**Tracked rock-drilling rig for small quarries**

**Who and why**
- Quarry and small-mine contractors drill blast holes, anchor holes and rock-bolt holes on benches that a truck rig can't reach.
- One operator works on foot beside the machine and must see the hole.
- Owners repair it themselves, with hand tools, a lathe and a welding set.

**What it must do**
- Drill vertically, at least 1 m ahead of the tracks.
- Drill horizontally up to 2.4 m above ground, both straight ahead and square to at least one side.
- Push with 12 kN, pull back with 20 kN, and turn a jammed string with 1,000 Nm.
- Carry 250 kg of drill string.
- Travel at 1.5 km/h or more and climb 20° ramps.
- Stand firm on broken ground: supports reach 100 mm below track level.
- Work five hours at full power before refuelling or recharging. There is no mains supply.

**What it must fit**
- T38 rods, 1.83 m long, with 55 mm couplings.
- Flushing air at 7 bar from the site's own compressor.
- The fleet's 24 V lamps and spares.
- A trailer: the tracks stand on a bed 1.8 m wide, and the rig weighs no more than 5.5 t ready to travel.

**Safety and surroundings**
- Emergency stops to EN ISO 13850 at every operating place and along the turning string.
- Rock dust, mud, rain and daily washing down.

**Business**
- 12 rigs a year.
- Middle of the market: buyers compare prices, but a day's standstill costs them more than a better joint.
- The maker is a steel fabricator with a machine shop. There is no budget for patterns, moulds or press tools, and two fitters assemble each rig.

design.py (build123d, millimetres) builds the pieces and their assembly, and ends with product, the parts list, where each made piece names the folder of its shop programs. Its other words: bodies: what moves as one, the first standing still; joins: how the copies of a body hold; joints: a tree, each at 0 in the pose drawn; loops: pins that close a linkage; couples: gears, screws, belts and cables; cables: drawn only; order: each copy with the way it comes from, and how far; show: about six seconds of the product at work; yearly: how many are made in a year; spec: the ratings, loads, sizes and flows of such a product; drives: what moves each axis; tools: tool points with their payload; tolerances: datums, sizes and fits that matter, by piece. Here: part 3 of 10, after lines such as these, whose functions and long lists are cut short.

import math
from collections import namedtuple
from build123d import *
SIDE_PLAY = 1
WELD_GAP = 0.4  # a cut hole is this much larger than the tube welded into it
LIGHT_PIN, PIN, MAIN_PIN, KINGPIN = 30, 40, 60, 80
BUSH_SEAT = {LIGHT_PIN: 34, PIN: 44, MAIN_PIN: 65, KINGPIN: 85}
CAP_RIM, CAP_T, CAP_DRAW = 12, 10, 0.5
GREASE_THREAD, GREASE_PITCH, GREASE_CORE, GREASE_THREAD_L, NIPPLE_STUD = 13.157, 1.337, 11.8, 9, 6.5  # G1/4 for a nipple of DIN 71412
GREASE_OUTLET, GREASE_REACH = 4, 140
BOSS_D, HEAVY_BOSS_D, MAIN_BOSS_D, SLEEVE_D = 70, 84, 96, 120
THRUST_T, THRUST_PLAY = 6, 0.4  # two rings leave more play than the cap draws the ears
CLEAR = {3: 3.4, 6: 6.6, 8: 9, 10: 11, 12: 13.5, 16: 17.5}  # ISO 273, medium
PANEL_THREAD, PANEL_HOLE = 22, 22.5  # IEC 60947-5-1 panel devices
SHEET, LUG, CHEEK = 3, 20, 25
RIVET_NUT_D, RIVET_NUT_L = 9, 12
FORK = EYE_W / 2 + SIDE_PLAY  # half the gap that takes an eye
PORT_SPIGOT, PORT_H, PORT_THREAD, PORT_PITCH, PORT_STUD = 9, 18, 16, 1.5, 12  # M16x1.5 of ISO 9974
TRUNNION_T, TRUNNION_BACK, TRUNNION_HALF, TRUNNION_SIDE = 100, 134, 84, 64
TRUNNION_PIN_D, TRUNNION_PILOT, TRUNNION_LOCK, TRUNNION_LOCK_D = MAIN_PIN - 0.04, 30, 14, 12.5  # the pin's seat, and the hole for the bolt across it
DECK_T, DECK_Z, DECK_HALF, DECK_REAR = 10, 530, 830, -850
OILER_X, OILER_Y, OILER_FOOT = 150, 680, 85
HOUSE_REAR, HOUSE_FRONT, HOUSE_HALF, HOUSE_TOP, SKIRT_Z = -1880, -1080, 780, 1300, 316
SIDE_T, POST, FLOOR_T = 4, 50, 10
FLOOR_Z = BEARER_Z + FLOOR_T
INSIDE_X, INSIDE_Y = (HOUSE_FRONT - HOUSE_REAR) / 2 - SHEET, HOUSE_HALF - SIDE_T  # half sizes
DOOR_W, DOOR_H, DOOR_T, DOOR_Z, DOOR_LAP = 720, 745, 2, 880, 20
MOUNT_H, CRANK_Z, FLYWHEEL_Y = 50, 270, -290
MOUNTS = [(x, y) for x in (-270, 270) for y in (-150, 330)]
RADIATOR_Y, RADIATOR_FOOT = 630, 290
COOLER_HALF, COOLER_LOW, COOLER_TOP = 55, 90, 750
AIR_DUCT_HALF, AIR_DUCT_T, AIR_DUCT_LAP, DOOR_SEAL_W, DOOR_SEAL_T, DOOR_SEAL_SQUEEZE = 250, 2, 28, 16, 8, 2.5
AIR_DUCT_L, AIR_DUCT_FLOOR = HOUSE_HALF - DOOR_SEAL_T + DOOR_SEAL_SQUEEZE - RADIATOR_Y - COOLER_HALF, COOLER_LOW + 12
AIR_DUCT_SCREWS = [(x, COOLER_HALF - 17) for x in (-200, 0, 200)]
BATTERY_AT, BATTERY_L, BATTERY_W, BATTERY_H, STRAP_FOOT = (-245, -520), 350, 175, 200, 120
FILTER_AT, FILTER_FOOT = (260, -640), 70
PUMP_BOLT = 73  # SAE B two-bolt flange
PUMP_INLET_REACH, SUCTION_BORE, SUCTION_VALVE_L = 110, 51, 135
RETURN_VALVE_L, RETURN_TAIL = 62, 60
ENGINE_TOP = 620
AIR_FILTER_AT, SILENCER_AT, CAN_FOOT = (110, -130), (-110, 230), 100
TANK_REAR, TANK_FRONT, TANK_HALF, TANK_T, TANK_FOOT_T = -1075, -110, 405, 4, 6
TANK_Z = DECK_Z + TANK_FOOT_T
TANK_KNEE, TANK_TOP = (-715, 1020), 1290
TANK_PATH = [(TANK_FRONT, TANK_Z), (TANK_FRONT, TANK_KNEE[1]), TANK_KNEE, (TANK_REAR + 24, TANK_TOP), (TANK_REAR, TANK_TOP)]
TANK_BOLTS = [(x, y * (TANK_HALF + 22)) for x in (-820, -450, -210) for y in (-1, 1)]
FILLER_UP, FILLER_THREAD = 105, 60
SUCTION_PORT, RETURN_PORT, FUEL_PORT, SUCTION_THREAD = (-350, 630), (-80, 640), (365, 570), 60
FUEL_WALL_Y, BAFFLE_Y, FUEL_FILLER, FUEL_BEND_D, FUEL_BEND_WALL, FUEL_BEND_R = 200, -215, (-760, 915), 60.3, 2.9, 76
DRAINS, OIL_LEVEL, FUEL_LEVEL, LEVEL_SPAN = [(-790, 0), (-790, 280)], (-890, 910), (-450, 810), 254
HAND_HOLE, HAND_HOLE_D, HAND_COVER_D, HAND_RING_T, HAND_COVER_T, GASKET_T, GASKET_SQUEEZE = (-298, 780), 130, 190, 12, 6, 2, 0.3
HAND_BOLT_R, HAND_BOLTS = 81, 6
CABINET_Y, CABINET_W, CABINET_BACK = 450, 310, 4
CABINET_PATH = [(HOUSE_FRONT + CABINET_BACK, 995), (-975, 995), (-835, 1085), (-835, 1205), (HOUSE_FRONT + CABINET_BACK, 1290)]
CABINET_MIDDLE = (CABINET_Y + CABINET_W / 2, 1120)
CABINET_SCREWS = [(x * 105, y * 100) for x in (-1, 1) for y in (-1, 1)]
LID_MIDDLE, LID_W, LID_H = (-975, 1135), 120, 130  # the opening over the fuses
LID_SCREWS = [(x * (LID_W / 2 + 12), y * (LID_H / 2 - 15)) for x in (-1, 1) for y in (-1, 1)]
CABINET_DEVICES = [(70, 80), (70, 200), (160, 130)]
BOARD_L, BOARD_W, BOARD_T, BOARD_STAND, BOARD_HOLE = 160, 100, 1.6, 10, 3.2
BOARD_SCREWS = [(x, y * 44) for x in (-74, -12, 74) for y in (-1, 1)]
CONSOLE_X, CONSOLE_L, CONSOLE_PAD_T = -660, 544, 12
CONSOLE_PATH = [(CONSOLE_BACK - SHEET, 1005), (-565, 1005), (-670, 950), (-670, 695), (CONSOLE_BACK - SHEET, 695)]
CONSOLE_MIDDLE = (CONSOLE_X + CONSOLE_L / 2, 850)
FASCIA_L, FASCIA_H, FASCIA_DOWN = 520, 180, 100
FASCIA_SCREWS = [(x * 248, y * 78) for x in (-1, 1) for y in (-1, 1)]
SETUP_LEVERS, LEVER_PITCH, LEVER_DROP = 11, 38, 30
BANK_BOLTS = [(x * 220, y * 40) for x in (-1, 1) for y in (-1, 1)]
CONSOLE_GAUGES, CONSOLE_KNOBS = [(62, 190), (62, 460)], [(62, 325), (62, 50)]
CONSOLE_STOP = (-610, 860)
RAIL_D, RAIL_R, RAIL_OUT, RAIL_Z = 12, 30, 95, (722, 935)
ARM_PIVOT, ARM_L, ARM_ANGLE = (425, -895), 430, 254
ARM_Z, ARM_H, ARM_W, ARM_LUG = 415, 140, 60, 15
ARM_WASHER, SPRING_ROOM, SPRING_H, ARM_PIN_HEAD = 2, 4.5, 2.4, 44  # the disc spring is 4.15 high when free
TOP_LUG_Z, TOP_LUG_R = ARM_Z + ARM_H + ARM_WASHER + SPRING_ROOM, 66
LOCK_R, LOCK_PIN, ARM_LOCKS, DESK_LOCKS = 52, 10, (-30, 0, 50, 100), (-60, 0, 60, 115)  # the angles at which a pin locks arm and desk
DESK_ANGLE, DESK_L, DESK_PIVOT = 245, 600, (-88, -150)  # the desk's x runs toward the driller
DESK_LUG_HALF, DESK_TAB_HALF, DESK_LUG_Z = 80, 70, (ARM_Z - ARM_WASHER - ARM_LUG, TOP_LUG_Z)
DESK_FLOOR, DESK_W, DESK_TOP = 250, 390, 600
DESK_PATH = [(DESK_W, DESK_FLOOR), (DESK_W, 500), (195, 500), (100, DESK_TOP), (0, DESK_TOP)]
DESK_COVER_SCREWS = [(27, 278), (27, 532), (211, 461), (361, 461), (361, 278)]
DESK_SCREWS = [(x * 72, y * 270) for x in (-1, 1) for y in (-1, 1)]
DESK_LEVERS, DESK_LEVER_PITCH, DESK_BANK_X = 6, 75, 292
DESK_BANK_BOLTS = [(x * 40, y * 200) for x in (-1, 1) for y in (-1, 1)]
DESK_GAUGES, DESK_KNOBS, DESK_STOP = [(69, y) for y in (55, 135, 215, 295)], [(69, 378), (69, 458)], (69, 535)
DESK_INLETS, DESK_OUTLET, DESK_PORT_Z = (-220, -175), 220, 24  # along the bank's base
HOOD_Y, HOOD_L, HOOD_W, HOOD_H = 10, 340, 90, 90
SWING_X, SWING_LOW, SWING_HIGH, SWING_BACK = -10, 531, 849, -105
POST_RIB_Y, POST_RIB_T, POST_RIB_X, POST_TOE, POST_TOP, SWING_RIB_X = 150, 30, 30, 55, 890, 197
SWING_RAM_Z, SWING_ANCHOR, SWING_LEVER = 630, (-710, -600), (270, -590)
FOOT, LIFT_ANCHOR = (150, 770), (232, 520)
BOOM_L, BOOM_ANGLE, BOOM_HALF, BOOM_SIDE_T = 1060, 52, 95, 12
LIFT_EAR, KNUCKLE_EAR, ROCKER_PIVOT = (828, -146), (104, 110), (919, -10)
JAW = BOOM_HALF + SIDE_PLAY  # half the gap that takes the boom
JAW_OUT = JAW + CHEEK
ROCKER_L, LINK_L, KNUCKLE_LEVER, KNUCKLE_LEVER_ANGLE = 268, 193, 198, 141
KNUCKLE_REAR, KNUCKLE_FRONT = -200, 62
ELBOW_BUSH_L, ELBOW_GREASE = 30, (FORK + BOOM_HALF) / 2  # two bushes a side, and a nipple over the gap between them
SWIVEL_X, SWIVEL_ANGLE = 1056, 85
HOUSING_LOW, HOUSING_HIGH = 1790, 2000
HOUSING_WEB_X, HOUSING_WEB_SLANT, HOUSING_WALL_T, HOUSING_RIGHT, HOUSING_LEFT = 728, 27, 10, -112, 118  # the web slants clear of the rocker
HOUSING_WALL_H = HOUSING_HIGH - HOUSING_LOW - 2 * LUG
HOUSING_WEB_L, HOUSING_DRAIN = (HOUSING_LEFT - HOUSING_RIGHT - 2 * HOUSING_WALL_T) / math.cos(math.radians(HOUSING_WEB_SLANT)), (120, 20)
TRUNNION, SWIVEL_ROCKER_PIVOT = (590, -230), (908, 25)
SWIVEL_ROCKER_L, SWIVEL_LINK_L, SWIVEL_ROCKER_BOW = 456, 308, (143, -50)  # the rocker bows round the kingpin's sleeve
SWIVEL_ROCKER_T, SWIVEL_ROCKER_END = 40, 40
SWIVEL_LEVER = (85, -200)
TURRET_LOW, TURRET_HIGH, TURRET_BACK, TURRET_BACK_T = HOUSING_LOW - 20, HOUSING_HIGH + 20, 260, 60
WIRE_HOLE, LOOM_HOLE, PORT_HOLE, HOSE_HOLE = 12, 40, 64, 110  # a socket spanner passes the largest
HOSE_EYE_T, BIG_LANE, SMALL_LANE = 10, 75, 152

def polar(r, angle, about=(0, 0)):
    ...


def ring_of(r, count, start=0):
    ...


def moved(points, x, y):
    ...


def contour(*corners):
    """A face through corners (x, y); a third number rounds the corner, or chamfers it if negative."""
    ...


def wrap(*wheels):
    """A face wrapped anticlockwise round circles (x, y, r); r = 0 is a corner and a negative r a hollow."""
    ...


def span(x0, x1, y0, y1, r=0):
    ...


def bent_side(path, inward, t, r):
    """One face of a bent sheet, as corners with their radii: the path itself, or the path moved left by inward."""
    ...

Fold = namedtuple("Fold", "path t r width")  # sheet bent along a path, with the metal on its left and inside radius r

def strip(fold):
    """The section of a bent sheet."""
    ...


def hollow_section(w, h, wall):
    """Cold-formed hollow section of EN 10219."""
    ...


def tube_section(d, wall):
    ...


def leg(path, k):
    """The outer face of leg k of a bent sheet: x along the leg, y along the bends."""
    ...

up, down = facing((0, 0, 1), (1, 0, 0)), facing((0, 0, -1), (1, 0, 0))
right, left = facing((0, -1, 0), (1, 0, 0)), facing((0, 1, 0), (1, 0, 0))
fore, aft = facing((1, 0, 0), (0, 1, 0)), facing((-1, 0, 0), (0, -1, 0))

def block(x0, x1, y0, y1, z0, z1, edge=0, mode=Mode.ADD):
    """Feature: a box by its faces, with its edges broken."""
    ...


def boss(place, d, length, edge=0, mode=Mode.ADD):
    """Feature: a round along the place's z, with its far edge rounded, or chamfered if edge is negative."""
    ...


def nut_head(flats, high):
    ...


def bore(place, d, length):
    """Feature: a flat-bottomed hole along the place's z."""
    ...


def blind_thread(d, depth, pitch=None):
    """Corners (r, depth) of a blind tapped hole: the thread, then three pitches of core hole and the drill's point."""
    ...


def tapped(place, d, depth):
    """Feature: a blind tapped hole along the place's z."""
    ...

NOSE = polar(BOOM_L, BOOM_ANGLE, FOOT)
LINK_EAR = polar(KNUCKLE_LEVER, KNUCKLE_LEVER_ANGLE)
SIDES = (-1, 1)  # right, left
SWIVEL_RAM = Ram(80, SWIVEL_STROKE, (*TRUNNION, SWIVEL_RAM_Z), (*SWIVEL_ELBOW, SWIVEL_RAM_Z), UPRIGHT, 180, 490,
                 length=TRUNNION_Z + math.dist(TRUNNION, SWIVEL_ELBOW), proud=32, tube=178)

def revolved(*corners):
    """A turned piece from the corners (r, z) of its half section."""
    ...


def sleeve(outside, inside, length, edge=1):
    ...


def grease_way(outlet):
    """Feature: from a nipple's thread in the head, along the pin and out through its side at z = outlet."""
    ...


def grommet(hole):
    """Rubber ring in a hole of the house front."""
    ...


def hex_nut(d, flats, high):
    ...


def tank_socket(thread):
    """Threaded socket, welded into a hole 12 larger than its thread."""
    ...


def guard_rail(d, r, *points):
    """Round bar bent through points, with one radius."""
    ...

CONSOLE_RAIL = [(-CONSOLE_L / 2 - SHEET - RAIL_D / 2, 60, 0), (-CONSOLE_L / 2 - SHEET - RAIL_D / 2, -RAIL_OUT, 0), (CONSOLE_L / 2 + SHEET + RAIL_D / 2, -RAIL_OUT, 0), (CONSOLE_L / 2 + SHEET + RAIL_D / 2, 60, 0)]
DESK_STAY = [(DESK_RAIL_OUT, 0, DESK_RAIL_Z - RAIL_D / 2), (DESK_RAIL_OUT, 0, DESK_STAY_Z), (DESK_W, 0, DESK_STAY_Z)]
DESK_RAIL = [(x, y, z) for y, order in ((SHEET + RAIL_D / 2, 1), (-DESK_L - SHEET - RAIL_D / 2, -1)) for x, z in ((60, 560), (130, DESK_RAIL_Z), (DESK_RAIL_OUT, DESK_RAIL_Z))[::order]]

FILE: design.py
def make_circuit_breaker():
    with BuildPart() as part:
        boss(up(), 30, 6, -1)
        boss(up(), 14, 14, -2)
        boss(down(), PANEL_THREAD, 45)
    return part.part


def make_panel_nut():
    return hex_nut(PANEL_THREAD, 27, 6)


def make_beacon_base():
    with BuildPart() as part:
        boss(up(), 104, 32, 6)
        boss(down(), PANEL_THREAD, 20)
    return part.part


def make_beacon_lens():
    with BuildPart() as part:
        boss(up(z=32), 90, 92, 38)
        boss(up(z=32), 84, 89, 35, Mode.SUBTRACT)
    return part.part


def make_house_lamp():
    with BuildPart() as part:
        boss(up(), 22, 14)
        boss(up(z=14), 58, 44, 8)
        boss(down(), 6, 10)
    return part.part


# ---------------------------------------------------------------- power unit
def make_wire_grommet():
    return grommet(WIRE_HOLE)


def make_loom_grommet():
    return grommet(LOOM_HOLE)


def make_port_grommet():
    return grommet(PORT_HOLE)


def make_hose_grommet():
    return grommet(HOSE_HOLE)


ENGINE_MOUNT_M12 = [down(z=MOUNT_H)]


def make_engine_mount():
    with BuildPart() as part:
        boss(up(), 75, MOUNT_H, -2)
        boss(down(), 10, FLOOR_T)
        for place in ENGINE_MOUNT_M12:
            tapped(place, 12, 20)
    return part.part


ENGINE_M12 = [left(x, FLYWHEEL_Y, CRANK_Z) for x in (-PUMP_BOLT, PUMP_BOLT)]
ENGINE_M8 = [down(x + side * CAN_FOOT, y, ENGINE_TOP) for x, y in (AIR_FILTER_AT, SILENCER_AT) for side in SIDES]


def make_engine():
    with BuildPart() as part:
        block(-150, 150, -150, 400, 150, 470, 20)  # crankcase
        block(-115, 115, -110, 330, 20, 160, 25)  # sump
        block(-105, 105, -140, 390, 460, 560, 12)  # head
        block(-70, 70, -120, 370, 550, ENGINE_TOP - 15, 18)  # rocker cover
        boss(right(0, -140, CRANK_Z), 400, -FLYWHEEL_Y - 140, -15)
        bore(left(0, FLYWHEEL_Y, CRANK_Z), 101.6, 45)
        boss(left(205, -140, 250), 100, 240, -9)  # starter
        boss(left(-200, 250, 440), 130, 170, -12)  # alternator
        boss(aft(-140, 60, 270), 92, 130, -9)  # oil filter
        block(140, 215, 130, 360, 330, 450, 10)  # injection pump
        for x in (-125, 125):
            boss(left(x, -110, 515), 62, 470, -9)  # manifolds
        boss(left(0, 390, 220), 150, 50)  # crank pulley
        boss(left(0, 390, 380), 110, 125, -6)  # fan hub
        for k in range(7):
            add(left(0, 490, 380, 360 / 7 * k) * Rot(28, 0, 0) * Solid.make_box(170, 70, 3, Plane((40, -35, 0))))
        for x, y in MOUNTS:
            block(min(x * 1.13, x * 0.6), max(x * 1.13, x * 0.6), y - 35, y + 35, 0, 14)
            block(min(x * 0.5, x * 0.75), max(x * 0.5, x * 0.75), y - 35, y + 35, 0, 200, 5)
            bore(up(x, y), CLEAR[12], 14)
        for x, y in (AIR_FILTER_AT, SILENCER_AT):
            block(x - 25, x + 25, y - 30, y + 30, 540, ENGINE_TOP - 10)
            block(x - CAN_FOOT - 20, x + CAN_FOOT + 20, y - 30, y + 30, ENGINE_TOP - 14, ENGINE_TOP)
        for place in ENGINE_M12:
            tapped(place, 12, 25)
        for place in ENGINE_M8:
            bore(place, 8, 14)
    return part.part


def make_pump_stack():
    with BuildPart() as part:
        with BuildSketch():
            add(wrap((-PUMP_BOLT, 0, 16), (0, 0, 62), (PUMP_BOLT, 0, 16), (0, 0, 62)))
            with Locations((-PUMP_BOLT, 0), (PUMP_BOLT, 0)):
                Circle(CLEAR[12] / 2, mode=Mode.SUBTRACT)
        extrude(amount=14)
        boss(down(), 101.5, 9)
        boss(down(), 22, 42)
        for start, end, half in ((14, 150, 76), (150, 265, 70), (265, 355, 56)):
            block(-54, 54, -half, half, start, end, 12)
        block(-35, 35, 70, 130, 40, 130, 5)  # unloading valve
        inlet, drop = FLYWHEEL_Y - SUCTION_PORT[0], SUCTION_PORT[1] - FLOOR_Z - MOUNT_H - CRANK_Z
        block(-40, 40, drop - 38, -70, inlet - 38, inlet + 38, 8)  # flanged suction elbow, SAE 2 in
        boss(fore(0, drop, inlet), SUCTION_BORE, PUMP_INLET_REACH, -2)
    return part.part


COOLER_M6 = [down(x, y, COOLER_TOP) for x, y in AIR_DUCT_SCREWS]


def make_cooler():
    with BuildPart() as part:
        block(-270, 270, -COOLER_HALF, COOLER_HALF, COOLER_LOW, COOLER_TOP, 8)
        block(-RADIATOR_FOOT - 22, RADIATOR_FOOT + 22, -40, 40, 0, 8)
        block(-240, 240, -30, 30, 0, 100)
        boss(right(0, -50, MOUNT_H + 380), 480, 95)
        bore(right(0, -56, MOUNT_H + 380), 472, 100)
        boss(up(150, -10, COOLER_TOP), 50, 25, -3)
        for k in range(12):
            block(-240, 240, 45, 60, 140 + 48 * k, 164 + 48 * k, mode=Mode.SUBTRACT)
        for x in (-RADIATOR_FOOT, RADIATOR_FOOT):
            bore(up(x), CLEAR[10], 8)
        for place in COOLER_M6:
            tapped(place, 6, 12)
    return part.part


AIR_DUCT_FOLD = Fold([(-AIR_DUCT_HALF, COOLER_TOP), (-AIR_DUCT_HALF, AIR_DUCT_FLOOR), (0, AIR_DUCT_FLOOR)], t=AIR_DUCT_T, r=3, width=AIR_DUCT_L)


def make_air_duct():  # Two such halves lead the cooler's hot air to the door's slots, so that none finds back to the fan
    with BuildPart() as part:
        with BuildSketch():
            add(strip(AIR_DUCT_FOLD))
        extrude(amount=AIR_DUCT_FOLD.width)
    return part.part


def make_air_duct_top():
    with BuildPart() as part:
        with BuildSketch():
            add(span(-AIR_DUCT_HALF - 4, AIR_DUCT_HALF + 4, COOLER_HALF - AIR_DUCT_LAP, COOLER_HALF + AIR_DUCT_L, 2))
            with Locations(*AIR_DUCT_SCREWS):
                Circle(CLEAR[6] / 2, mode=Mode.SUBTRACT)
        extrude(amount=AIR_DUCT_T)
    return part.part


def make_door_seal():  # Drawn free: the duct's rim presses it in by a third
    x, low, high, half = AIR_DUCT_HALF - 4, FLOOR_Z + AIR_DUCT_FLOOR + 1 - DOOR_Z, FLOOR_Z + COOLER_TOP + 1 - DOOR_Z, DOOR_SEAL_W / 2
    with BuildPart() as part:
        with BuildSketch():
            add(span(-x - half, x + half, low - half, high + half))
            add(span(half - x, x - half, low + half, high - half), mode=Mode.SUBTRACT)
        extrude(amount=DOOR_SEAL_T)
    return part.part


def canister(d, length):
    """A drum along y on a two-hole foot."""
    with BuildPart() as part:
        block(-CAN_FOOT - 15, CAN_FOOT + 15, -25, 25, 0, 5)
        block(-30, 30, -25, 25, 0, 30)
        for place in (left(z=d / 2 + 15), right(z=d / 2 + 15)):
            boss(place, d, length / 2, -7)
        for x in (-CAN_FOOT, CAN_FOOT):
            bore(up(x), CLEAR[8], 5)
    return part.part


def make_air_filter():
    return canister(140, 320)


def make_silencer():
    with BuildPart() as part:
        add(canister(140, 380))
        boss(aft(z=85), 56, INSIDE_X + SILENCER_AT[0] + 15)
    return part.part


def make_battery():
    with BuildPart() as part:
        block(-BATTERY_W / 2, BATTERY_W / 2, -BATTERY_L / 2, BATTERY_L / 2, 0, BATTERY_H, 5)
        for y in (-135, 135):
            boss(up(0, y, BATTERY_H), 17, 18)
    return part.part


def make_battery_fuse():
    with BuildPart() as part:
        block(-16, 16, -16, 44, 0, 22, 2)
        bore(up(), 17, 18)
    return part.part


BATTERY_STRAP_FOLD = Fold([(STRAP_FOOT + 18, SHEET), (BATTERY_W / 2 + SHEET, SHEET), (BATTERY_W / 2 + SHEET, BATTERY_H + SHEET), (-BATTERY_W / 2 - SHEET, BATTERY_H + SHEET), (-BATTERY_W / 2 - SHEET, SHEET), (-STRAP_FOOT - 18, SHEET)], t=SHEET, r=4, width=40)


def make_battery_strap():
    with BuildPart() as part:
        with BuildSketch():
            add(strip(BATTERY_STRAP_FOLD))
        extrude(amount=BATTERY_STRAP_FOLD.width)
        with BuildSketch(leg(BATTERY_STRAP_FOLD.path, 0)):
            with Locations((18, 20)):
                Circle(CLEAR[8] / 2)
        extrude(amount=-BATTERY_STRAP_FOLD.t, mode=Mode.SUBTRACT)
        with BuildSketch(leg(BATTERY_STRAP_FOLD.path, 4)):
            with Locations((STRAP_FOOT - BATTERY_W / 2 - SHEET, 20)):
                Circle(CLEAR[8] / 2)
        extrude(amount=-BATTERY_STRAP_FOLD.t, mode=Mode.SUBTRACT)
    return part.part


def make_battery_stop():
    with BuildPart() as part:
        with BuildSketch():
            add(span(-70, 70, 0, 25))
        extrude(amount=10)
    return part.part


def make_return_filter():
    with BuildPart() as part:
        block(-FILTER_FOOT - 15, FILTER_FOOT + 15, -40, 40, 0, 8)
        block(-50, 50, -55, 55, 0, 90, 8)
        boss(up(z=90), 100, 230, -12)
        for x in (-FILTER_FOOT, FILTER_FOOT):
            bore(up(x), CLEAR[10], 8)
    return part.part


def make_line_oiler():
    with BuildPart() as part:
        block(-OILER_FOOT - 18, OILER_FOOT + 18, -75, 75, 0, 8)
        block(-50, 50, -25, 25, 0, 60)
        for place in (fore(0, 0, 100), aft(0, 0, 100)):
            boss(place, 104, 64, 6)
        boss(left(0, -130, 100), 112, 260, 16)
        boss(up(0, -70, 150), 36, 24, 3)
        boss(up(0, 70, 150), 26, 20, 3)
        for x in (-OILER_FOOT, OILER_FOOT):
            bore(up(x), CLEAR[10], 8)
    return part.part


# ---------------------------------------------------------------- tank
def make_tank_floor():
    with BuildPart() as part:
        with BuildSketch():
            add(span(TANK_REAR, TANK_FRONT, -TANK_HALF - 42, TANK_HALF + 42, 3))
            with Locations(*TANK_BOLTS):
                Circle(CLEAR[10] / 2, mode=Mode.SUBTRACT)
            with Locations(*DRAINS):
                Circle(CLEAR[16] / 2, mode=Mode.SUBTRACT)
        extrude(amount=TANK_FOOT_T)
    return part.part


TANK_TOP_FOLD = Fold(TANK_PATH, t=TANK_T, r=6, width=2 * (TANK_HALF - TANK_T))


def make_tank_top():
    with BuildPart() as part:
        with BuildSketch():
            add(strip(TANK_TOP_FOLD))
        extrude(amount=TANK_TOP_FOLD.width)
        with BuildSketch(leg(TANK_TOP_FOLD.path, 2)):
            with Locations((FILLER_UP, TANK_HALF - TANK_T)):
                Circle(FILLER_THREAD / 2)
        extrude(amount=-TANK_TOP_FOLD.t, mode=Mode.SUBTRACT)
        with BuildSketch(leg(TANK_TOP_FOLD.path, 0)):
            with Locations((HAND_HOLE[1] - TANK_Z, TANK_HALF - TANK_T - HAND_HOLE[0])):
                Circle(HAND_HOLE_D / 2)
        extrude(amount=-TANK_TOP_FOLD.t, mode=Mode.SUBTRACT)
    return part.part


def make_tank_side():
    with BuildPart() as part:
        with BuildSketch():
            add(contour(*bent_side(TANK_PATH, 0, TANK_T, 6), (TANK_REAR, TANK_Z)))
            with Locations(*moved([(0, side * LEVEL_SPAN / 2) for side in SIDES], *OIL_LEVEL)):
                Circle(CLEAR[16] / 2, mode=Mode.SUBTRACT)
        extrude(amount=TANK_T)
    return part.part


def make_fuel_side():
    with BuildPart() as part:
        with BuildSketch():
            add(contour(*bent_side(TANK_PATH, 0, TANK_T, 6), (TANK_REAR, TANK_Z)))
            with Locations(FUEL_FILLER):
                Circle(FUEL_BEND_D / 2 - FUEL_BEND_WALL, mode=Mode.SUBTRACT)
            with Locations(*moved([(0, side * LEVEL_SPAN / 2) for side in SIDES], *FUEL_LEVEL)):
                Circle(CLEAR[16] / 2, mode=Mode.SUBTRACT)
        extrude(amount=TANK_T)
    return part.part


def make_tank_back():  # The sockets for suction, return and fuel are welded in from inside
    with BuildPart() as part:
        with BuildSketch():
            add(span(TANK_T - TANK_HALF, TANK_HALF - TANK_T, TANK_Z, TANK_TOP - TANK_T))
            with Locations(SUCTION_PORT):
                Circle(SUCTION_THREAD / 2 + 6, mode=Mode.SUBTRACT)
            with Locations(RETURN_PORT):
                Circle(FILLER_THREAD / 2, mode=Mode.SUBTRACT)
            with Locations(FUEL_PORT):
                Circle(CLEAR[16] / 2, mode=Mode.SUBTRACT)
        extrude(amount=TANK_T)
    return part.part


def make_tank_divider():  # Parts the fuel from the oil
    with BuildPart() as part:
        with BuildSketch():
            add(contour(*bent_side(TANK_PATH, TANK_T, TANK_T, 6), (TANK_REAR - TANK_T, TANK_Z)))
            add(span(TANK_REAR - 20, TANK_REAR + TANK_T, DECK_Z, HOUSE_TOP), mode=Mode.SUBTRACT)
        extrude(amount=TANK_T)
    return part.part


def make_filler_neck():
    return tank_socket(FILLER_THREAD - 12)


def make_suction_socket():
    return tank_socket(SUCTION_THREAD)


def make_tank_baffle():  # The returning oil goes round it to the suction
    with BuildPart() as part:
        with BuildSketch():
            add(span(TANK_REAR + TANK_T, -400, TANK_Z, 900))
        extrude(amount=TANK_T)
    return part.part


def make_suction_valve():
    with BuildPart() as part:
        boss(down(), SUCTION_THREAD, 16)
        boss(down(), SUCTION_THREAD - 6, 120, -3)  # strainer
        add(nut_head(70, 20))
        boss(up(z=20), 84, 70, -6)
        boss(up(), SUCTION_BORE, SUCTION_VALVE_L, -2)
        boss(right(z=55), 20, 58)
        block(-10, 10, -62, -56, 45, SUCTION_VALVE_L, 2)  # lever, open
    return part.part


def make_return_valve():  # Keeps the oil in the tank while the filter is open
    with BuildPart() as part:
        boss(down(), FILLER_THREAD - 12, 16)
        add(nut_head(55, 34))
        boss(up(), 46, RETURN_VALVE_L + 22, 12)
        boss(fore(z=RETURN_VALVE_L), 32, RETURN_TAIL, -2)  # the elbow swivels
    return part.part


def make_fuel_bend():  # It lifts the filler's mouth 80 above the fuel
    with BuildPart() as part:
        with BuildSketch():
            add(tube_section(FUEL_BEND_D, FUEL_BEND_WALL))
        revolve(axis=Axis((0, -FUEL_BEND_R, 0), (1, 0, 0)), revolution_arc=90)
    return part.part


def make_drain_plug():
    with BuildPart() as part:
        boss(down(), PORT_THREAD, PORT_STUD)
        boss(up(), 21, 3)
        add(nut_head(17, 9))
    return part.part


def make_level_gauge():
    with BuildPart() as part:
        with BuildSketch():
            SlotCenterToCenter(LEVEL_SPAN, 32, rotation=90)
            with GridLocations(0, LEVEL_SPAN, 1, 2):
                Circle(16.5 / 2, mode=Mode.SUBTRACT)
        extrude(amount=20)
    return part.part


def make_banjo_bolt():  # Its oil way is left out
    with BuildPart() as part:
        boss(down(), PORT_THREAD, 20 + PORT_STUD)
        add(nut_head(22, 7))
    return part.part


def hand_hole_plate(opening, bolt_hole, t):
    with BuildPart() as part:
        with BuildSketch():
            add(Face(Wire.make_circle(HAND_COVER_D / 2)))
            if opening:
                Circle(opening / 2, mode=Mode.SUBTRACT)
            with Locations(*ring_of(HAND_BOLT_R, HAND_BOLTS)):
                Circle(bolt_hole / 2, mode=Mode.SUBTRACT)
        extrude(amount=t)
    return part.part


def make_hand_hole_ring():
    return hand_hole_plate(HAND_HOLE_D, 8, HAND_RING_T)


def make_hand_hole_gasket():
    return hand_hole_plate(HAND_HOLE_D, CLEAR[8], GASKET_T)


def make_hand_hole_cover():  # For cleaning the oil tank
    return hand_hole_plate(0, CLEAR[8], HAND_COVER_T)


def make_filler_cap():
    with BuildPart() as part:
        boss(up(), 70, 20, 6)
        block(-36, 36, -7, 7, 10, 32, 3)
        boss(down(), FILLER_THREAD - 12, 12)
    return part.part


def make_console_pad():
    with BuildPart() as part:
        with BuildSketch():
            add(span(-255, 255, -110, 110, 10))
            with Locations(*BANK_BOLTS):
                Circle(8 / 2, mode=Mode.SUBTRACT)  # tapped
        extrude(amount=CONSOLE_PAD_T)
    return part.part


# ---------------------------------------------------------------- control cabinet
CABINET_SHELL_FOLD = Fold(CABINET_PATH, t=SHEET, r=4, width=CABINET_W - 2 * SHEET)


def make_cabinet_shell():
    with BuildPart() as part:
        with BuildSketch():
            add(strip(CABINET_SHELL_FOLD))
        extrude(amount=CABINET_SHELL_FOLD.width)
        with BuildSketch(leg(CABINET_SHELL_FOLD.path, 3)):
            with Locations(*CABINET_DEVICES):
                Circle(PANEL_HOLE / 2)
        extrude(amount=-CABINET_SHELL_FOLD.t, mode=Mode.SUBTRACT)
    return part.part


def make_cabinet_end():
    with BuildPart() as part:
        with BuildSketch():
            add(contour(*bent_side(CABINET_PATH, 0, SHEET, 4)))
        extrude(amount=SHEET)
    return part.part


def make_cabinet_lid_end():
    with BuildPart() as part:
        with BuildSketch():
            add(contour(*bent_side(CABINET_PATH, 0, SHEET, 4)))
            add(Pos(*LID_MIDDLE) * span(-LID_W / 2, LID_W / 2, -LID_H / 2, LID_H / 2, 10), mode=Mode.SUBTRACT)
            with Locations(*moved(LID_SCREWS, *LID_MIDDLE)):
                Circle(RIVET_NUT_D / 2, mode=Mode.SUBTRACT)
        extrude(amount=SHEET)
    return part.part


def make_cabinet_lid():
    with BuildPart() as part:
        with BuildSketch():
            add(span(-LID_W / 2 - 22, LID_W / 2 + 22, -LID_H / 2 - 12, LID_H / 2 + 12, 8))
            with Locations(*LID_SCREWS):
                Circle(CLEAR[6] / 2, mode=Mode.SUBTRACT)
        extrude(amount=DOOR_T)
    return part.part


def make_cabinet_back():
    with BuildPart() as part:
        with BuildSketch():
            add(span(-CABINET_W / 2, CABINET_W / 2, CABINET_PATH[0][1] - CABINET_MIDDLE[1], CABINET_PATH[-1][1] - CABINET_MIDDLE[1] - CABINET_BACK))
            add(span(-92, 92, -92, 70, 8), mode=Mode.SUBTRACT)
            with Locations(*CABINET_SCREWS):
                Circle(RIVET_NUT_D / 2, mode=Mode.SUBTRACT)
        extrude(amount=CABINET_BACK)
    return part.part


def make_relay_board():  # Fuses and the stop relay
    with BuildPart() as part:
        with BuildSketch():
            Rectangle(BOARD_L, BOARD_W)
            with Locations(*BOARD_SCREWS):
                Circle(BOARD_HOLE / 2, mode=Mode.SUBTRACT)
        extrude(amount=BOARD_T)
    return part.part


BOARD_PILLAR_M3 = [down(z=BOARD_STAND)]


def make_board_pillar():
    with BuildPart() as part:
        with BuildSketch():
            RegularPolygon(5.5 / 2, 6, major_radius=False)
        extrude(amount=BOARD_STAND)
        boss(down(), 3, 6)
        for place in BOARD_PILLAR_M3:
            tapped(place, 3, 6)
    return part.part


def make_key_switch():
    with BuildPart() as part:
        boss(up(), 30, 12, -1)
        block(-12, 12, -2, 2, 12, 40, 1)
        boss(down(), PANEL_THREAD, 45)
    return part.part


def make_reset_button():
    with BuildPart() as part:
        boss(up(), 34, 12, -1)
        boss(up(), 24, 18, -1)
        boss(down(), PANEL_THREAD, 42)
    return part.part


def make_stop_button():
    with BuildPart() as part:
        boss(up(), 58, 2)
        boss(up(), 28, 24)
        boss(up(z=24), 40, 15, 7)
        boss(down(), PANEL_THREAD, 36)
    return part.part


def make_control_knob():
    with BuildPart() as part:
        boss(up(), 30, 16)
        with BuildSketch(Plane.XY.offset(16)):
            RegularPolygon(33, 8)
        extrude(amount=26)
        boss(down(), PANEL_THREAD, 50)
    return part.part


def make_gauge_case():
    with BuildPart() as part:
        boss(up(), 68, 24, -1)
        bore(up(z=20), 60, 2)
        bore(up(z=22), 57, 2)
        boss(down(), PANEL_THREAD, 30)
    return part.part


def make_gauge_dial():
    with BuildPart() as part:
        boss(up(z=20), 60, 2)
        block(-4, 22, -1, 1, 22, 23)
    return part.part


# ---------------------------------------------------------------- consoles
CONSOLE_SHELL_FOLD = Fold(CONSOLE_PATH, t=SHEET, r=6, width=CONSOLE_L)

def make_console_shell():
    with BuildPart() as part:
        with BuildSketch():
            add(strip(CONSOLE_SHELL_FOLD))
        extrude(amount=CONSOLE_SHELL_FOLD.width)
        with BuildSketch(leg(CONSOLE_SHELL_FOLD.path, 1)):
            with Locations(*CONSOLE_GAUGES, *CONSOLE_KNOBS):
                Circle(PANEL_HOLE / 2)
        extrude(amount=-CONSOLE_SHELL_FOLD.t, mode=Mode.SUBTRACT)
        with BuildSketch(leg(CONSOLE_SHELL_FOLD.path, 2)):
            add(span(FASCIA_DOWN - 72, FASCIA_DOWN + 72, CONSOLE_L / 2 - 236, CONSOLE_L / 2 + 236, 6))
            with Locations(*[(FASCIA_DOWN + y, CONSOLE_L / 2 + x) for x, y in FASCIA_SCREWS]):
                Circle(RIVET_NUT_D / 2)
        extrude(amount=-CONSOLE_SHELL_FOLD.t, mode=Mode.SUBTRACT)
        with BuildSketch(leg(CONSOLE_SHELL_FOLD.path, 3)):
            add(span(135, 228, 55, CONSOLE_L - 55, 12))
        extrude(amount=-CONSOLE_SHELL_FOLD.t, mode=Mode.SUBTRACT)
    return part.part


def make_console_front_end():
    with BuildPart() as part:
        with BuildSketch():
            add(contour(*bent_side(CONSOLE_PATH, 0, SHEET, 6)))
        extrude(amount=SHEET)
    return part.part


def make_console_rear_end():
    with BuildPart() as part:
        with BuildSketch():
            add(contour(*bent_side(CONSOLE_PATH, 0, SHEET, 6)))
            with Locations(CONSOLE_STOP):
                Circle(PANEL_HOLE / 2, mode=Mode.SUBTRACT)
        extrude(amount=SHEET)
    return part.part


def make_console_back():
    with BuildPart() as part:
        with BuildSketch():
            add(span(-CONSOLE_L / 2 - SHEET, CONSOLE_L / 2 + SHEET, CONSOLE_PATH[-1][1] - CONSOLE_MIDDLE[1], CONSOLE_PATH[0][1] - CONSOLE_MIDDLE[1]))
            with Locations(*BANK_BOLTS):
                Circle(CLEAR[8] / 2, mode=Mode.SUBTRACT)
        extrude(amount=SHEET)
    return part.part


def make_fascia():
    with BuildPart() as part:
        with BuildSketch():
            add(span(-FASCIA_L / 2, FASCIA_L / 2, -FASCIA_H / 2, FASCIA_H / 2, 5))
            with Locations(*FASCIA_SCREWS):
                Circle(CLEAR[6] / 2, mode=Mode.SUBTRACT)
            with Locations((0, -LEVER_DROP)):
                with GridLocations(LEVER_PITCH, 0, SETUP_LEVERS, 1):
                    SlotOverall(56, 17, rotation=90, mode=Mode.SUBTRACT)
        extrude(amount=SHEET)
    return part.part


def make_set_up_valve_bank():
    with BuildPart() as part:
        block(-232, 232, -52, 52, 0, 12)
        for k in range(SETUP_LEVERS):
            x = LEVER_PITCH * (k - (SETUP_LEVERS - 1) / 2)
            block(x - 17, x + 17, -60, 60, 8, 120, 4) if 0 < k < SETUP_LEVERS - 1 else block(x - 14, x + 14, -60, 60, 8, 120, 4)
            boss(up(x, -LEVER_DROP, 118), 8, 150)
            boss(up(x, -LEVER_DROP, 262), 15, 40, 6)
        for x, y in BANK_BOLTS:
            bore(up(x, y), CLEAR[8], 12)
    return part.part


def make_console_rail():
    return guard_rail(RAIL_D, RAIL_R, *CONSOLE_RAIL)


def make_rail_bar():
    with BuildPart() as part:
        with BuildSketch():
            Circle(RAIL_D / 2)
        extrude(amount=RAIL_Z[1] - RAIL_Z[0] - RAIL_D)
    return part.part


def make_arm_sleeve():
    return sleeve(BOSS_D, BUSH_SEAT[LIGHT_PIN], ARM_H)


def make_arm_side():
    with BuildPart() as part:
        with BuildSketch():
            add(span(22.5, ARM_L - 22.5, 6, ARM_H - 6))
            add(span(ARM_L / 2 - 60, ARM_L / 2 + 60, 55, 95, 8), mode=Mode.SUBTRACT)
            add(span(40, 90, 40, ARM_H - 30, 8), mode=Mode.SUBTRACT)  # window at the root
        extrude(amount=6)
    return part.part


def make_arm_flange():
    with BuildPart() as part:
        with BuildSketch():
            add(span(20, ARM_L - 20, -ARM_W / 2 - 3, ARM_W / 2 + 3))
            with Locations((0, 0), (ARM_L, 0)):
                Circle((BOSS_D + WELD_GAP) / 2, mode=Mode.SUBTRACT)
            with Locations((LOCK_R, 0), (ARM_L - LOCK_R, 0)):
                Circle(CLEAR[LOCK_PIN] / 2, mode=Mode.SUBTRACT)
        extrude(amount=6)
    return part.part


def make_friction_washer():  # A pair under the disc spring's 4.2 kN drags 45 Nm
    with BuildPart() as part:
        with BuildSketch():
            add(Face(Wire.make_circle(BOSS_D / 2 - 1)))
            Circle((LIGHT_PIN + 0.5) / 2, mode=Mode.SUBTRACT)
        extrude(amount=ARM_WASHER)
    return part.part


def make_disc_spring():  # Drawn as the pin's head presses it
    return revolved((15.5, SPRING_H - 1.8), (29, 0), (31.5, 0), (31.5, 1.8), (18, SPRING_H), (15.5, SPRING_H))


def make_lock_pin():  # Holds the console for tramming and on slopes
    with BuildPart() as part:
        boss(down(), LOCK_PIN, 35, -1.5)
        boss(up(), 20, 28, 6)
    return part.part


DESK_SHELL_FOLD = Fold(DESK_PATH, t=SHEET, r=4, width=DESK_L)


def make_desk_shell():
    with BuildPart() as part:
        with BuildSketch():
            add(strip(DESK_SHELL_FOLD))
        extrude(amount=DESK_SHELL_FOLD.width)
        with BuildSketch(leg(DESK_SHELL_FOLD.path, 1)):
            add(span(DESK_W - DESK_BANK_X - 64, DESK_W - DESK_BANK_X + 64, 45, DESK_L - 45, 6))
            with Locations(*[(DESK_W - DESK_BANK_X + x, DESK_L / 2 + y) for x, y in DESK_SCREWS]):
                Circle(RIVET_NUT_D / 2)
        extrude(amount=-DESK_SHELL_FOLD.t, mode=Mode.SUBTRACT)
        with BuildSketch(leg(DESK_SHELL_FOLD.path, 2)):
            with Locations(*DESK_GAUGES, *DESK_KNOBS, DESK_STOP):
                Circle(PANEL_HOLE / 2)
        extrude(amount=-DESK_SHELL_FOLD.t, mode=Mode.SUBTRACT)
    return part.part


DESK_PAN_FOLD = Fold([(0, DESK_TOP - SHEET), (0, DESK_FLOOR), (DESK_W - SHEET, DESK_FLOOR)], t=SHEET, r=4, width=DESK_L)


def make_desk_pan():  # Floor and back of the desk
    with BuildPart() as part:
        with BuildSketch():
            add(strip(DESK_PAN_FOLD))
        extrude(amount=DESK_PAN_FOLD.width)
        with BuildSketch(leg(DESK_PAN_FOLD.path, 0)):
            add(span(200, 300, 300, 520, 30))
            for z in DESK_LUG_Z:
                middle = Pos(DESK_TOP - SHEET - z - ARM_LUG / 2, -DESK_PIVOT[1])
                add(middle * span(-(ARM_LUG + WELD_GAP) / 2, (ARM_LUG + WELD_GAP) / 2, -DESK_TAB_HALF - WELD_GAP, DESK_TAB_HALF + WELD_GAP))
        extrude(amount=-DESK_PAN_FOLD.t, mode=Mode.SUBTRACT)
        with BuildSketch(leg(DESK_PAN_FOLD.path, 1)):
            with Locations(*[(DESK_BANK_X + x, DESK_L / 2 + y) for x, y in DESK_BANK_BOLTS]):
                Circle(CLEAR[8] / 2)
        extrude(amount=-DESK_PAN_FOLD.t, mode=Mode.SUBTRACT)
    return part.part


def make_desk_end():
    with BuildPart() as part:
        with BuildSketch():
            add(contour(*bent_side(DESK_PATH, 0, SHEET, 4), (0, DESK_FLOOR, 7)))
            add(contour((45, 295, 10), (343, 295, 10), (343, 443, 10), (195, 443, 10), (120, 515, 10), (45, 515, 10)), mode=Mode.SUBTRACT)  # reaches the hose ends
            with Locations(*DESK_COVER_SCREWS):
                Circle(RIVET_NUT_D / 2, mode=Mode.SUBTRACT)
        extrude(amount=SHEET)
    return part.part


def make_desk_cover():
    with BuildPart() as part:
        with BuildSketch():
            add(contour((6, DESK_FLOOR + 6, 6), (DESK_W - 6, DESK_FLOOR + 6, 6), (DESK_W - 6, 494, 6), (192, 494, 6), (141, 548, 6), (6, 548, 6)))
            with Locations(*DESK_COVER_SCREWS):
                Circle(CLEAR[6] / 2, mode=Mode.SUBTRACT)
        extrude(amount=DOOR_T)
    return part.part


def make_desk_hood():
    with BuildPart() as part:
        with BuildSketch():
            add(hollow_section(HOOD_W, HOOD_H, 3))
        extrude(amount=HOOD_L)
    return part.part


def make_hood_end():
    with BuildPart() as part:
        with BuildSketch():
            add(span(-HOOD_W / 2, HOOD_W / 2, -HOOD_H / 2, HOOD_H / 2, 6))
        extrude(amount=SHEET)
    return part.part


def desk_lug_outline(r):
    """Its tab passes through a slot in the desk's back, to the spine."""
    back = -DESK_PIVOT[0]
    return wrap((0, 0, r), (back - 5, -DESK_LUG_HALF, 0), (back, -DESK_LUG_HALF, 0), (back, DESK_LUG_HALF, 0), (back - 5, DESK_LUG_HALF, 0)) + span(back, back + SHEET, -DESK_TAB_HALF, DESK_TAB_HALF)


def make_desk_lug():
    with BuildPart() as part:
        with BuildSketch():
            add(desk_lug_outline(42))
            Circle(LIGHT_PIN / 2, mode=Mode.SUBTRACT)
        extrude(amount=ARM_LUG)
    return part.part


def make_desk_top_lug():
    with BuildPart() as part:
        with BuildSketch():
            add(desk_lug_outline(TOP_LUG_R))
            Circle(ARM_PIN_HEAD / 2, mode=Mode.SUBTRACT)
            with Locations(*[polar(LOCK_R, ARM_ANGLE + 180 - DESK_ANGLE - turn) for turn in DESK_LOCKS]):
                Circle(CLEAR[LOCK_PIN] / 2, mode=Mode.SUBTRACT)
        extrude(amount=ARM_LUG)
    return part.part


def make_desk_spine():  # Takes the lugs' push and pull to the desk's floor and top
    with BuildPart() as part:
        with BuildSketch():
            add(span(DESK_PIVOT[1] - DESK_LUG_HALF - 15, DESK_PIVOT[1] + DESK_LUG_HALF + 15, DESK_FLOOR + 8, DESK_TOP - SHEET))
        extrude(amount=10)
    return part.part


def make_lever_plate():
    with BuildPart() as part:
        with BuildSketch():
            add(span(-86, 86, -285, 285, 5))
            with Locations(*DESK_SCREWS):
                Circle(CLEAR[6] / 2, mode=Mode.SUBTRACT)
            with GridLocations(0, DESK_LEVER_PITCH, 1, DESK_LEVERS):
                SlotOverall(90, 30, mode=Mode.SUBTRACT)
        extrude(amount=SHEET)
    return part.part


DRILLING_VALVE_BANK_M8 = [up(x, y) for x, y in DESK_BANK_BOLTS]


def make_drilling_valve_bank():
    with BuildPart() as part:
        block(-55, 55, -245, 245, 0, 40, 3)
        for k in range(DESK_LEVERS):
            y = DESK_LEVER_PITCH * (k - (DESK_LEVERS - 1) / 2)
            block(-50, 50, y - 33, y + 33, 35, 190, 6)
            boss(up(0, y, 188), 10, 110)
            boss(up(0, y, 290), 27, 52, 12)
        for y in (*DESK_INLETS, DESK_OUTLET):
            boss(aft(-50, y, DESK_PORT_Z), 30, 15, -1)
        for place in DRILLING_VALVE_BANK_M8:
            tapped(place, 8, 14)
    return part.part


def make_desk_rail():
    return guard_rail(RAIL_D, RAIL_R, *DESK_RAIL)


def make_desk_stay():
    return guard_rail(RAIL_D, RAIL_R, *DESK_STAY)


def make_desk_rail_bar():
    with BuildPart() as part:
        with BuildSketch():
            Circle(RAIL_D / 2)
        extrude(amount=DESK_L + 2 * SHEET)
    return part.part


# ---------------------------------------------------------------- swing bracket and boom
def make_swing_sleeve():
    return sleeve(SLEEVE_D, BUSH_SEAT[KINGPIN], SWING_HIGH - SWING_LOW)


def make_thrust_ring():
    return sleeve(SLEEVE_D, KINGPIN + 0.3, THRUST_T - THRUST_PLAY, 0.5)


def make_swing_cheek():
    with BuildPart() as part:
        with BuildSketch():
            add(wrap((20, SWING_LOW + 4, 0), (140, SWING_LOW - 26, -30), (*LIFT_ANCHOR, 52), (*FOOT, 68), (20, SWING_HIGH - 4, 0)))
            with Locations(FOOT):
                Circle(MAIN_PIN / 2, mode=Mode.SUBTRACT)
            with Locations(LIFT_ANCHOR):
                Circle((HEAVY_BOSS_D + WELD_GAP) / 2, mode=Mode.SUBTRACT)
        extrude(amount=CHEEK)
    return part.part


def make_swing_web():  # Ties the cheeks to the sleeve.
    with BuildPart() as part:
        with BuildSketch():
            add(wrap((0, 0, 72), (32, -JAW, 0), (76, -JAW, 0), (76, JAW, 0), (32, JAW, 0)))
            Circle((SLEEVE_D + WELD_GAP) / 2, mode=Mode.SUBTRACT)
        extrude(amount=LUG)
    return part.part


def make_swing_rib():  # Backs the cheek behind the lever
    with BuildPart() as part:
        with BuildSketch():
            add(wrap((0, 0, 72), (32, -JAW, 0), (SWING_RIB_X - SWING_X, -JAW, 0), (SWING_RIB_X - SWING_X, JAW, 0), (32, JAW, 0)))
            Circle((SLEEVE_D + WELD_GAP) / 2, mode=Mode.SUBTRACT)
        extrude(amount=CHEEK)
    return part.part


def make_swing_lever():
    with BuildPart() as part:
        with BuildSketch():
            add(wrap((90, -JAW_OUT, 0), (*SWING_LEVER, 44), (232, -JAW_OUT, 0)))
            with Locations(SWING_LEVER):
                Circle(PIN / 2, mode=Mode.SUBTRACT)
        extrude(amount=LUG)
    return part.part


def make_lever_web():
    with BuildPart() as part:
        with BuildSketch():
            add(span(0, 380, -FORK, FORK))
        extrude(amount=12)
    return part.part


def make_cheek_boss():
    return sleeve(HEAVY_BOSS_D, MAIN_PIN, JAW_OUT - FORK)


def make_idler_boss():
    return sleeve(BOSS_D, PIN, JAW_OUT - FORK)


def make_boom_side():
    with BuildPart() as part:
        with BuildSketch():
            add(wrap((0, 0, 72), (70, -38, 50), (722, -118, -30), (*LIFT_EAR, 52), (BOOM_L, 0, 62), (205, 80, -30), (*KNUCKLE_EAR, 52)))
            with Locations((0, 0), (BOOM_L, 0)):
                Circle((MAIN_BOSS_D + WELD_GAP) / 2, mode=Mode.SUBTRACT)
            with Locations(LIFT_EAR, KNUCKLE_EAR):
                Circle((HEAVY_BOSS_D + WELD_GAP) / 2, mode=Mode.SUBTRACT)
            with Locations(ROCKER_PIVOT):
                Circle((BOSS_D + WELD_GAP) / 2, mode=Mode.SUBTRACT)
        extrude(amount=BOOM_SIDE_T)
    return part.part


def make_hose_eye():  # Holds the two hose bundles side by side
    with BuildPart() as part:
        with BuildSketch():
            add(wrap((0, -35, 0), (BIG_LANE, 0, 62), (SMALL_LANE, 0, 52), (BIG_LANE, 0, 62), (0, 35, 0)))
            add(wrap((BIG_LANE, 0, 50), (SMALL_LANE, 0, 40)), mode=Mode.SUBTRACT)
        extrude(amount=HOSE_EYE_T)
    return part.part


def make_boom_web():
    with BuildPart() as part:
        with BuildSketch():
            add(span(56, BOOM_L - 60, BOOM_SIDE_T - BOOM_HALF, BOOM_HALF - BOOM_SIDE_T))
        extrude(amount=10)
    return part.part


def make_boom_tube():
    return sleeve(MAIN_BOSS_D, BUSH_SEAT[MAIN_PIN], 2 * BOOM_HALF)


def make_rocker_tube():
    return sleeve(BOSS_D, BUSH_SEAT[PIN], 2 * BOOM_HALF)


def make_boom_boss():
    return sleeve(HEAVY_BOSS_D, MAIN_PIN, BOOM_HALF - FORK)


# ---------------------------------------------------------------- knuckle and swivel
def make_rocker():
    with BuildPart() as part:
        with BuildSketch():
            add(wrap((0, 0, 48), (96, -193, -150), (ROCKER_L, 0, 46), (ROCKER_L * 0.42, 28, 46)))
            Circle(PIN / 2, mode=Mode.SUBTRACT)
            with Locations((ROCKER_L, 0)):
                Circle(MAIN_PIN / 2, mode=Mode.SUBTRACT)
        extrude(amount=CHEEK)
    return part.part


def make_rocker_tie():
    with BuildPart() as part:
        with BuildSketch():
            Circle(30 / 2)
        extrude(amount=2 * JAW)
    return part.part


def make_link_plate():
    with BuildPart() as part:
        with BuildSketch():
            add(wrap((0, 0, 42), (LINK_L, 0, 48)))
            Circle((60 + WELD_GAP) / 2, mode=Mode.SUBTRACT)
            with Locations((LINK_L, 0)):
                Circle(BUSH_SEAT[MAIN_PIN] / 2, mode=Mode.SUBTRACT)
        extrude(amount=LUG)
    return part.part


def make_link_tube():
    return sleeve(60, BUSH_SEAT[PIN], 2 * BOOM_HALF)


def make_leg_spacer():
    return sleeve(56, PIN + 0.3, LUG + SIDE_PLAY)


def make_link_spacer():  # Keeps the cylinder's eye in the middle of the pin, and is bored with the link plate for the bushes.
    with BuildPart() as part:
        add(sleeve(HEAVY_BOSS_D, BUSH_SEAT[MAIN_PIN], BOOM_HALF - LUG - FORK))
        bore(fore(z=ELBOW_GREASE - FORK), GREASE_THREAD, HEAVY_BOSS_D)  # tapped
    return part.part


def make_knuckle_cheek():
    with BuildPart() as part:
        with BuildSketch():
            add(wrap((0, 0, KNUCKLE_FRONT), (KNUCKLE_FRONT, HOUSING_LOW - NOSE[1], 0), (KNUCKLE_REAR + 16, HOUSING_LOW - NOSE[1], 0), (*LINK_EAR, 42), (-112, 46, -30)))
            Circle(MAIN_PIN / 2, mode=Mode.SUBTRACT)
            with Locations(LINK_EAR):
                Circle(PIN / 2, mode=Mode.SUBTRACT)
        extrude(amount=CHEEK)
    return part.part


def make_knuckle_front():
    with BuildPart() as part:
        with BuildSketch():
            add(span(-JAW_OUT + 6, JAW_OUT - 6, 62, HOUSING_LOW - NOSE[1]))
        extrude(amount=10)
    return part.part


def make_housing_plate():  # Carries the kingpin's sleeve, the rocker's pivot and the cylinder's trunnion.
    with BuildPart() as part:
        with BuildSketch():
            add(wrap((SWIVEL_X, 0, 92), (840, 100, 35), (630, 110, 25), (580, -100, -25), (*TRUNNION, 58)))
            with Locations((SWIVEL_X, 0)):
                Circle((SLEEVE_D + WELD_GAP) / 2, mode=Mode.SUBTRACT)
            with Locations(TRUNNION):
                Circle(BUSH_SEAT[MAIN_PIN] / 2, mode=Mode.SUBTRACT)
            with Locations(SWIVEL_ROCKER_PIVOT):
                Circle(PIN / 2, mode=Mode.SUBTRACT)
        extrude(amount=LUG)
    return part.part


HOUSING_WALL_FOLD = Fold([(990, 62), (860, HOUSING_LEFT), (640, HOUSING_LEFT), (640, HOUSING_RIGHT), (HOUSING_WEB_X + 18, HOUSING_RIGHT)], t=HOUSING_WALL_T, r=16, width=HOUSING_WALL_H)


def make_housing_wall():
    with BuildPart() as part:
        with BuildSketch():
            add(strip(HOUSING_WALL_FOLD))
        extrude(amount=HOUSING_WALL_FOLD.width)
    return part.part


def make_housing_web():  # Closes the wall to a box, which takes the mast's sideways moment; the hole vents and drains it
    half = HOUSING_WALL_T / 2
    mitre = half * math.tan(math.radians(HOUSING_WEB_SLANT))
    with BuildPart() as part:
        with BuildSketch():
            add(contour((mitre, -half), (HOUSING_WEB_L + mitre, -half), (HOUSING_WEB_L - mitre, half), (-mitre, half)))
        extrude(amount=HOUSING_WALL_H)
        bore(right(HOUSING_DRAIN[0], half, HOUSING_DRAIN[1]), 10, HOUSING_WALL_T)
    return part.part


def make_swivel_sleeve():
    return sleeve(SLEEVE_D, BUSH_SEAT[KINGPIN], TURRET_HIGH - TURRET_LOW - 2 * THRUST_T)


SWIVEL_ROCKER_NIPPLE = aft(SWIVEL_ROCKER_L + SWIVEL_ROCKER_END, 0, SWIVEL_ROCKER_T / 2)


def make_swivel_rocker():
    with BuildPart() as part:
        with BuildSketch():
            add(wrap((0, 0, 41), (*SWIVEL_ROCKER_BOW, 46), (SWIVEL_ROCKER_L, 0, SWIVEL_ROCKER_END), (SWIVEL_ROCKER_BOW[0], SWIVEL_ROCKER_BOW[1] + 46 + 70, -70)))
            Circle((60 + WELD_GAP) / 2, mode=Mode.SUBTRACT)
            with Locations((SWIVEL_ROCKER_L, 0)):
                Circle(BUSH_SEAT[PIN] / 2, mode=Mode.SUBTRACT)
        extrude(amount=SWIVEL_ROCKER_T)
        add(SWIVEL_ROCKER_NIPPLE * revolved((0, 0), *blind_thread(GREASE_THREAD, GREASE_THREAD_L, GREASE_PITCH)), mode=Mode.SUBTRACT)
        bore(SWIVEL_ROCKER_NIPPLE, GREASE_OUTLET, SWIVEL_ROCKER_END)
    return part.part


def make_swivel_rocker_tube():
    return sleeve(60, BUSH_SEAT[PIN], HOUSING_HIGH - HOUSING_LOW - 2 * LUG - 2 * SIDE_PLAY)


def make_swivel_link():
    with BuildPart() as part:
        with BuildSketch():
            add(wrap((0, 0, 42), (SWIVEL_LINK_L, 0, 40)))
            Circle((60 + WELD_GAP) / 2, mode=Mode.SUBTRACT)
            with Locations((SWIVEL_LINK_L, 0)):
                Circle(PIN / 2, mode=Mode.SUBTRACT)
        extrude(amount=LUG)
    return part.part


def make_swivel_link_tube():
    return sleeve(60, BUSH_SEAT[PIN], TURRET_HIGH - TURRET_LOW - 2 * SIDE_PLAY)


def make_trunnion_block():
    with BuildPart() as part:
        with BuildSketch():
            add(span(-TRUNNION_SIDE, TRUNNION_SIDE, -TRUNNION_HALF, TRUNNION_HALF, 14))
            Circle(SWIVEL_RAM.radius + WELD_GAP / 2, mode=Mode.SUBTRACT)
        extrude(amount=TRUNNION_T)
        for place in (left(y=-TRUNNION_HALF, z=TRUNNION_T / 2), right(y=TRUNNION_HALF, z=TRUNNION_T / 2)):
            bore(place, MAIN_PIN, TRUNNION_PILOT)
        for side in SIDES:
            bore(fore(-TRUNNION_SIDE, side * (TRUNNION_HALF - TRUNNION_LOCK), TRUNNION_T / 2), 12, TRUNNION_SIDE - MAIN_PIN / 4)  # tapped
    return part.part


TRUNNION_SHOULDER = LUG + 2 * SIDE_PLAY
TRUNNION_PIN_OUTLINE = [(0, -CAP_T), (48, -CAP_T, -2), (48, 0), (TRUNNION_PIN_D / 2, 0), (TRUNNION_PIN_D / 2, TRUNNION_SHOULDER + TRUNNION_PILOT, -1), (0, TRUNNION_SHOULDER + TRUNNION_PILOT)]


def make_trunnion_pin():  # It sits in the block at its full diameter; a bolt's tip in its side keeps it there.
    with BuildPart() as part:
        add(revolved(*TRUNNION_PIN_OUTLINE))
        grease_way(TRUNNION_SHOULDER / 2)
        bore(aft(z=TRUNNION_SHOULDER + TRUNNION_LOCK), TRUNNION_LOCK_D, MAIN_PIN)
    return part.part


def make_turret_plate():
    with BuildPart() as part:
        with BuildSketch():
            add(wrap((-20, -40, 95), (*SWIVEL_LEVER, 44), (TURRET_BACK - 12, -JAW_OUT, 12), (TURRET_BACK - 12, JAW_OUT, 12), (-20, 40, 95)))
            Circle(KINGPIN / 2, mode=Mode.SUBTRACT)
            with Locations(SWIVEL_LEVER):
                Circle(PIN / 2, mode=Mode.SUBTRACT)
        extrude(amount=CHEEK)
    return part.part


def make_turret_back():  # Brings the lower plate's share of the mast's moment up to the cheeks.
    with BuildPart() as part:
        with BuildSketch():
            add(span(-JAW_OUT, JAW_OUT, TURRET_LOW, TURRET_HIGH))
        extrude(amount=TURRET_BACK_T)
    return part.part
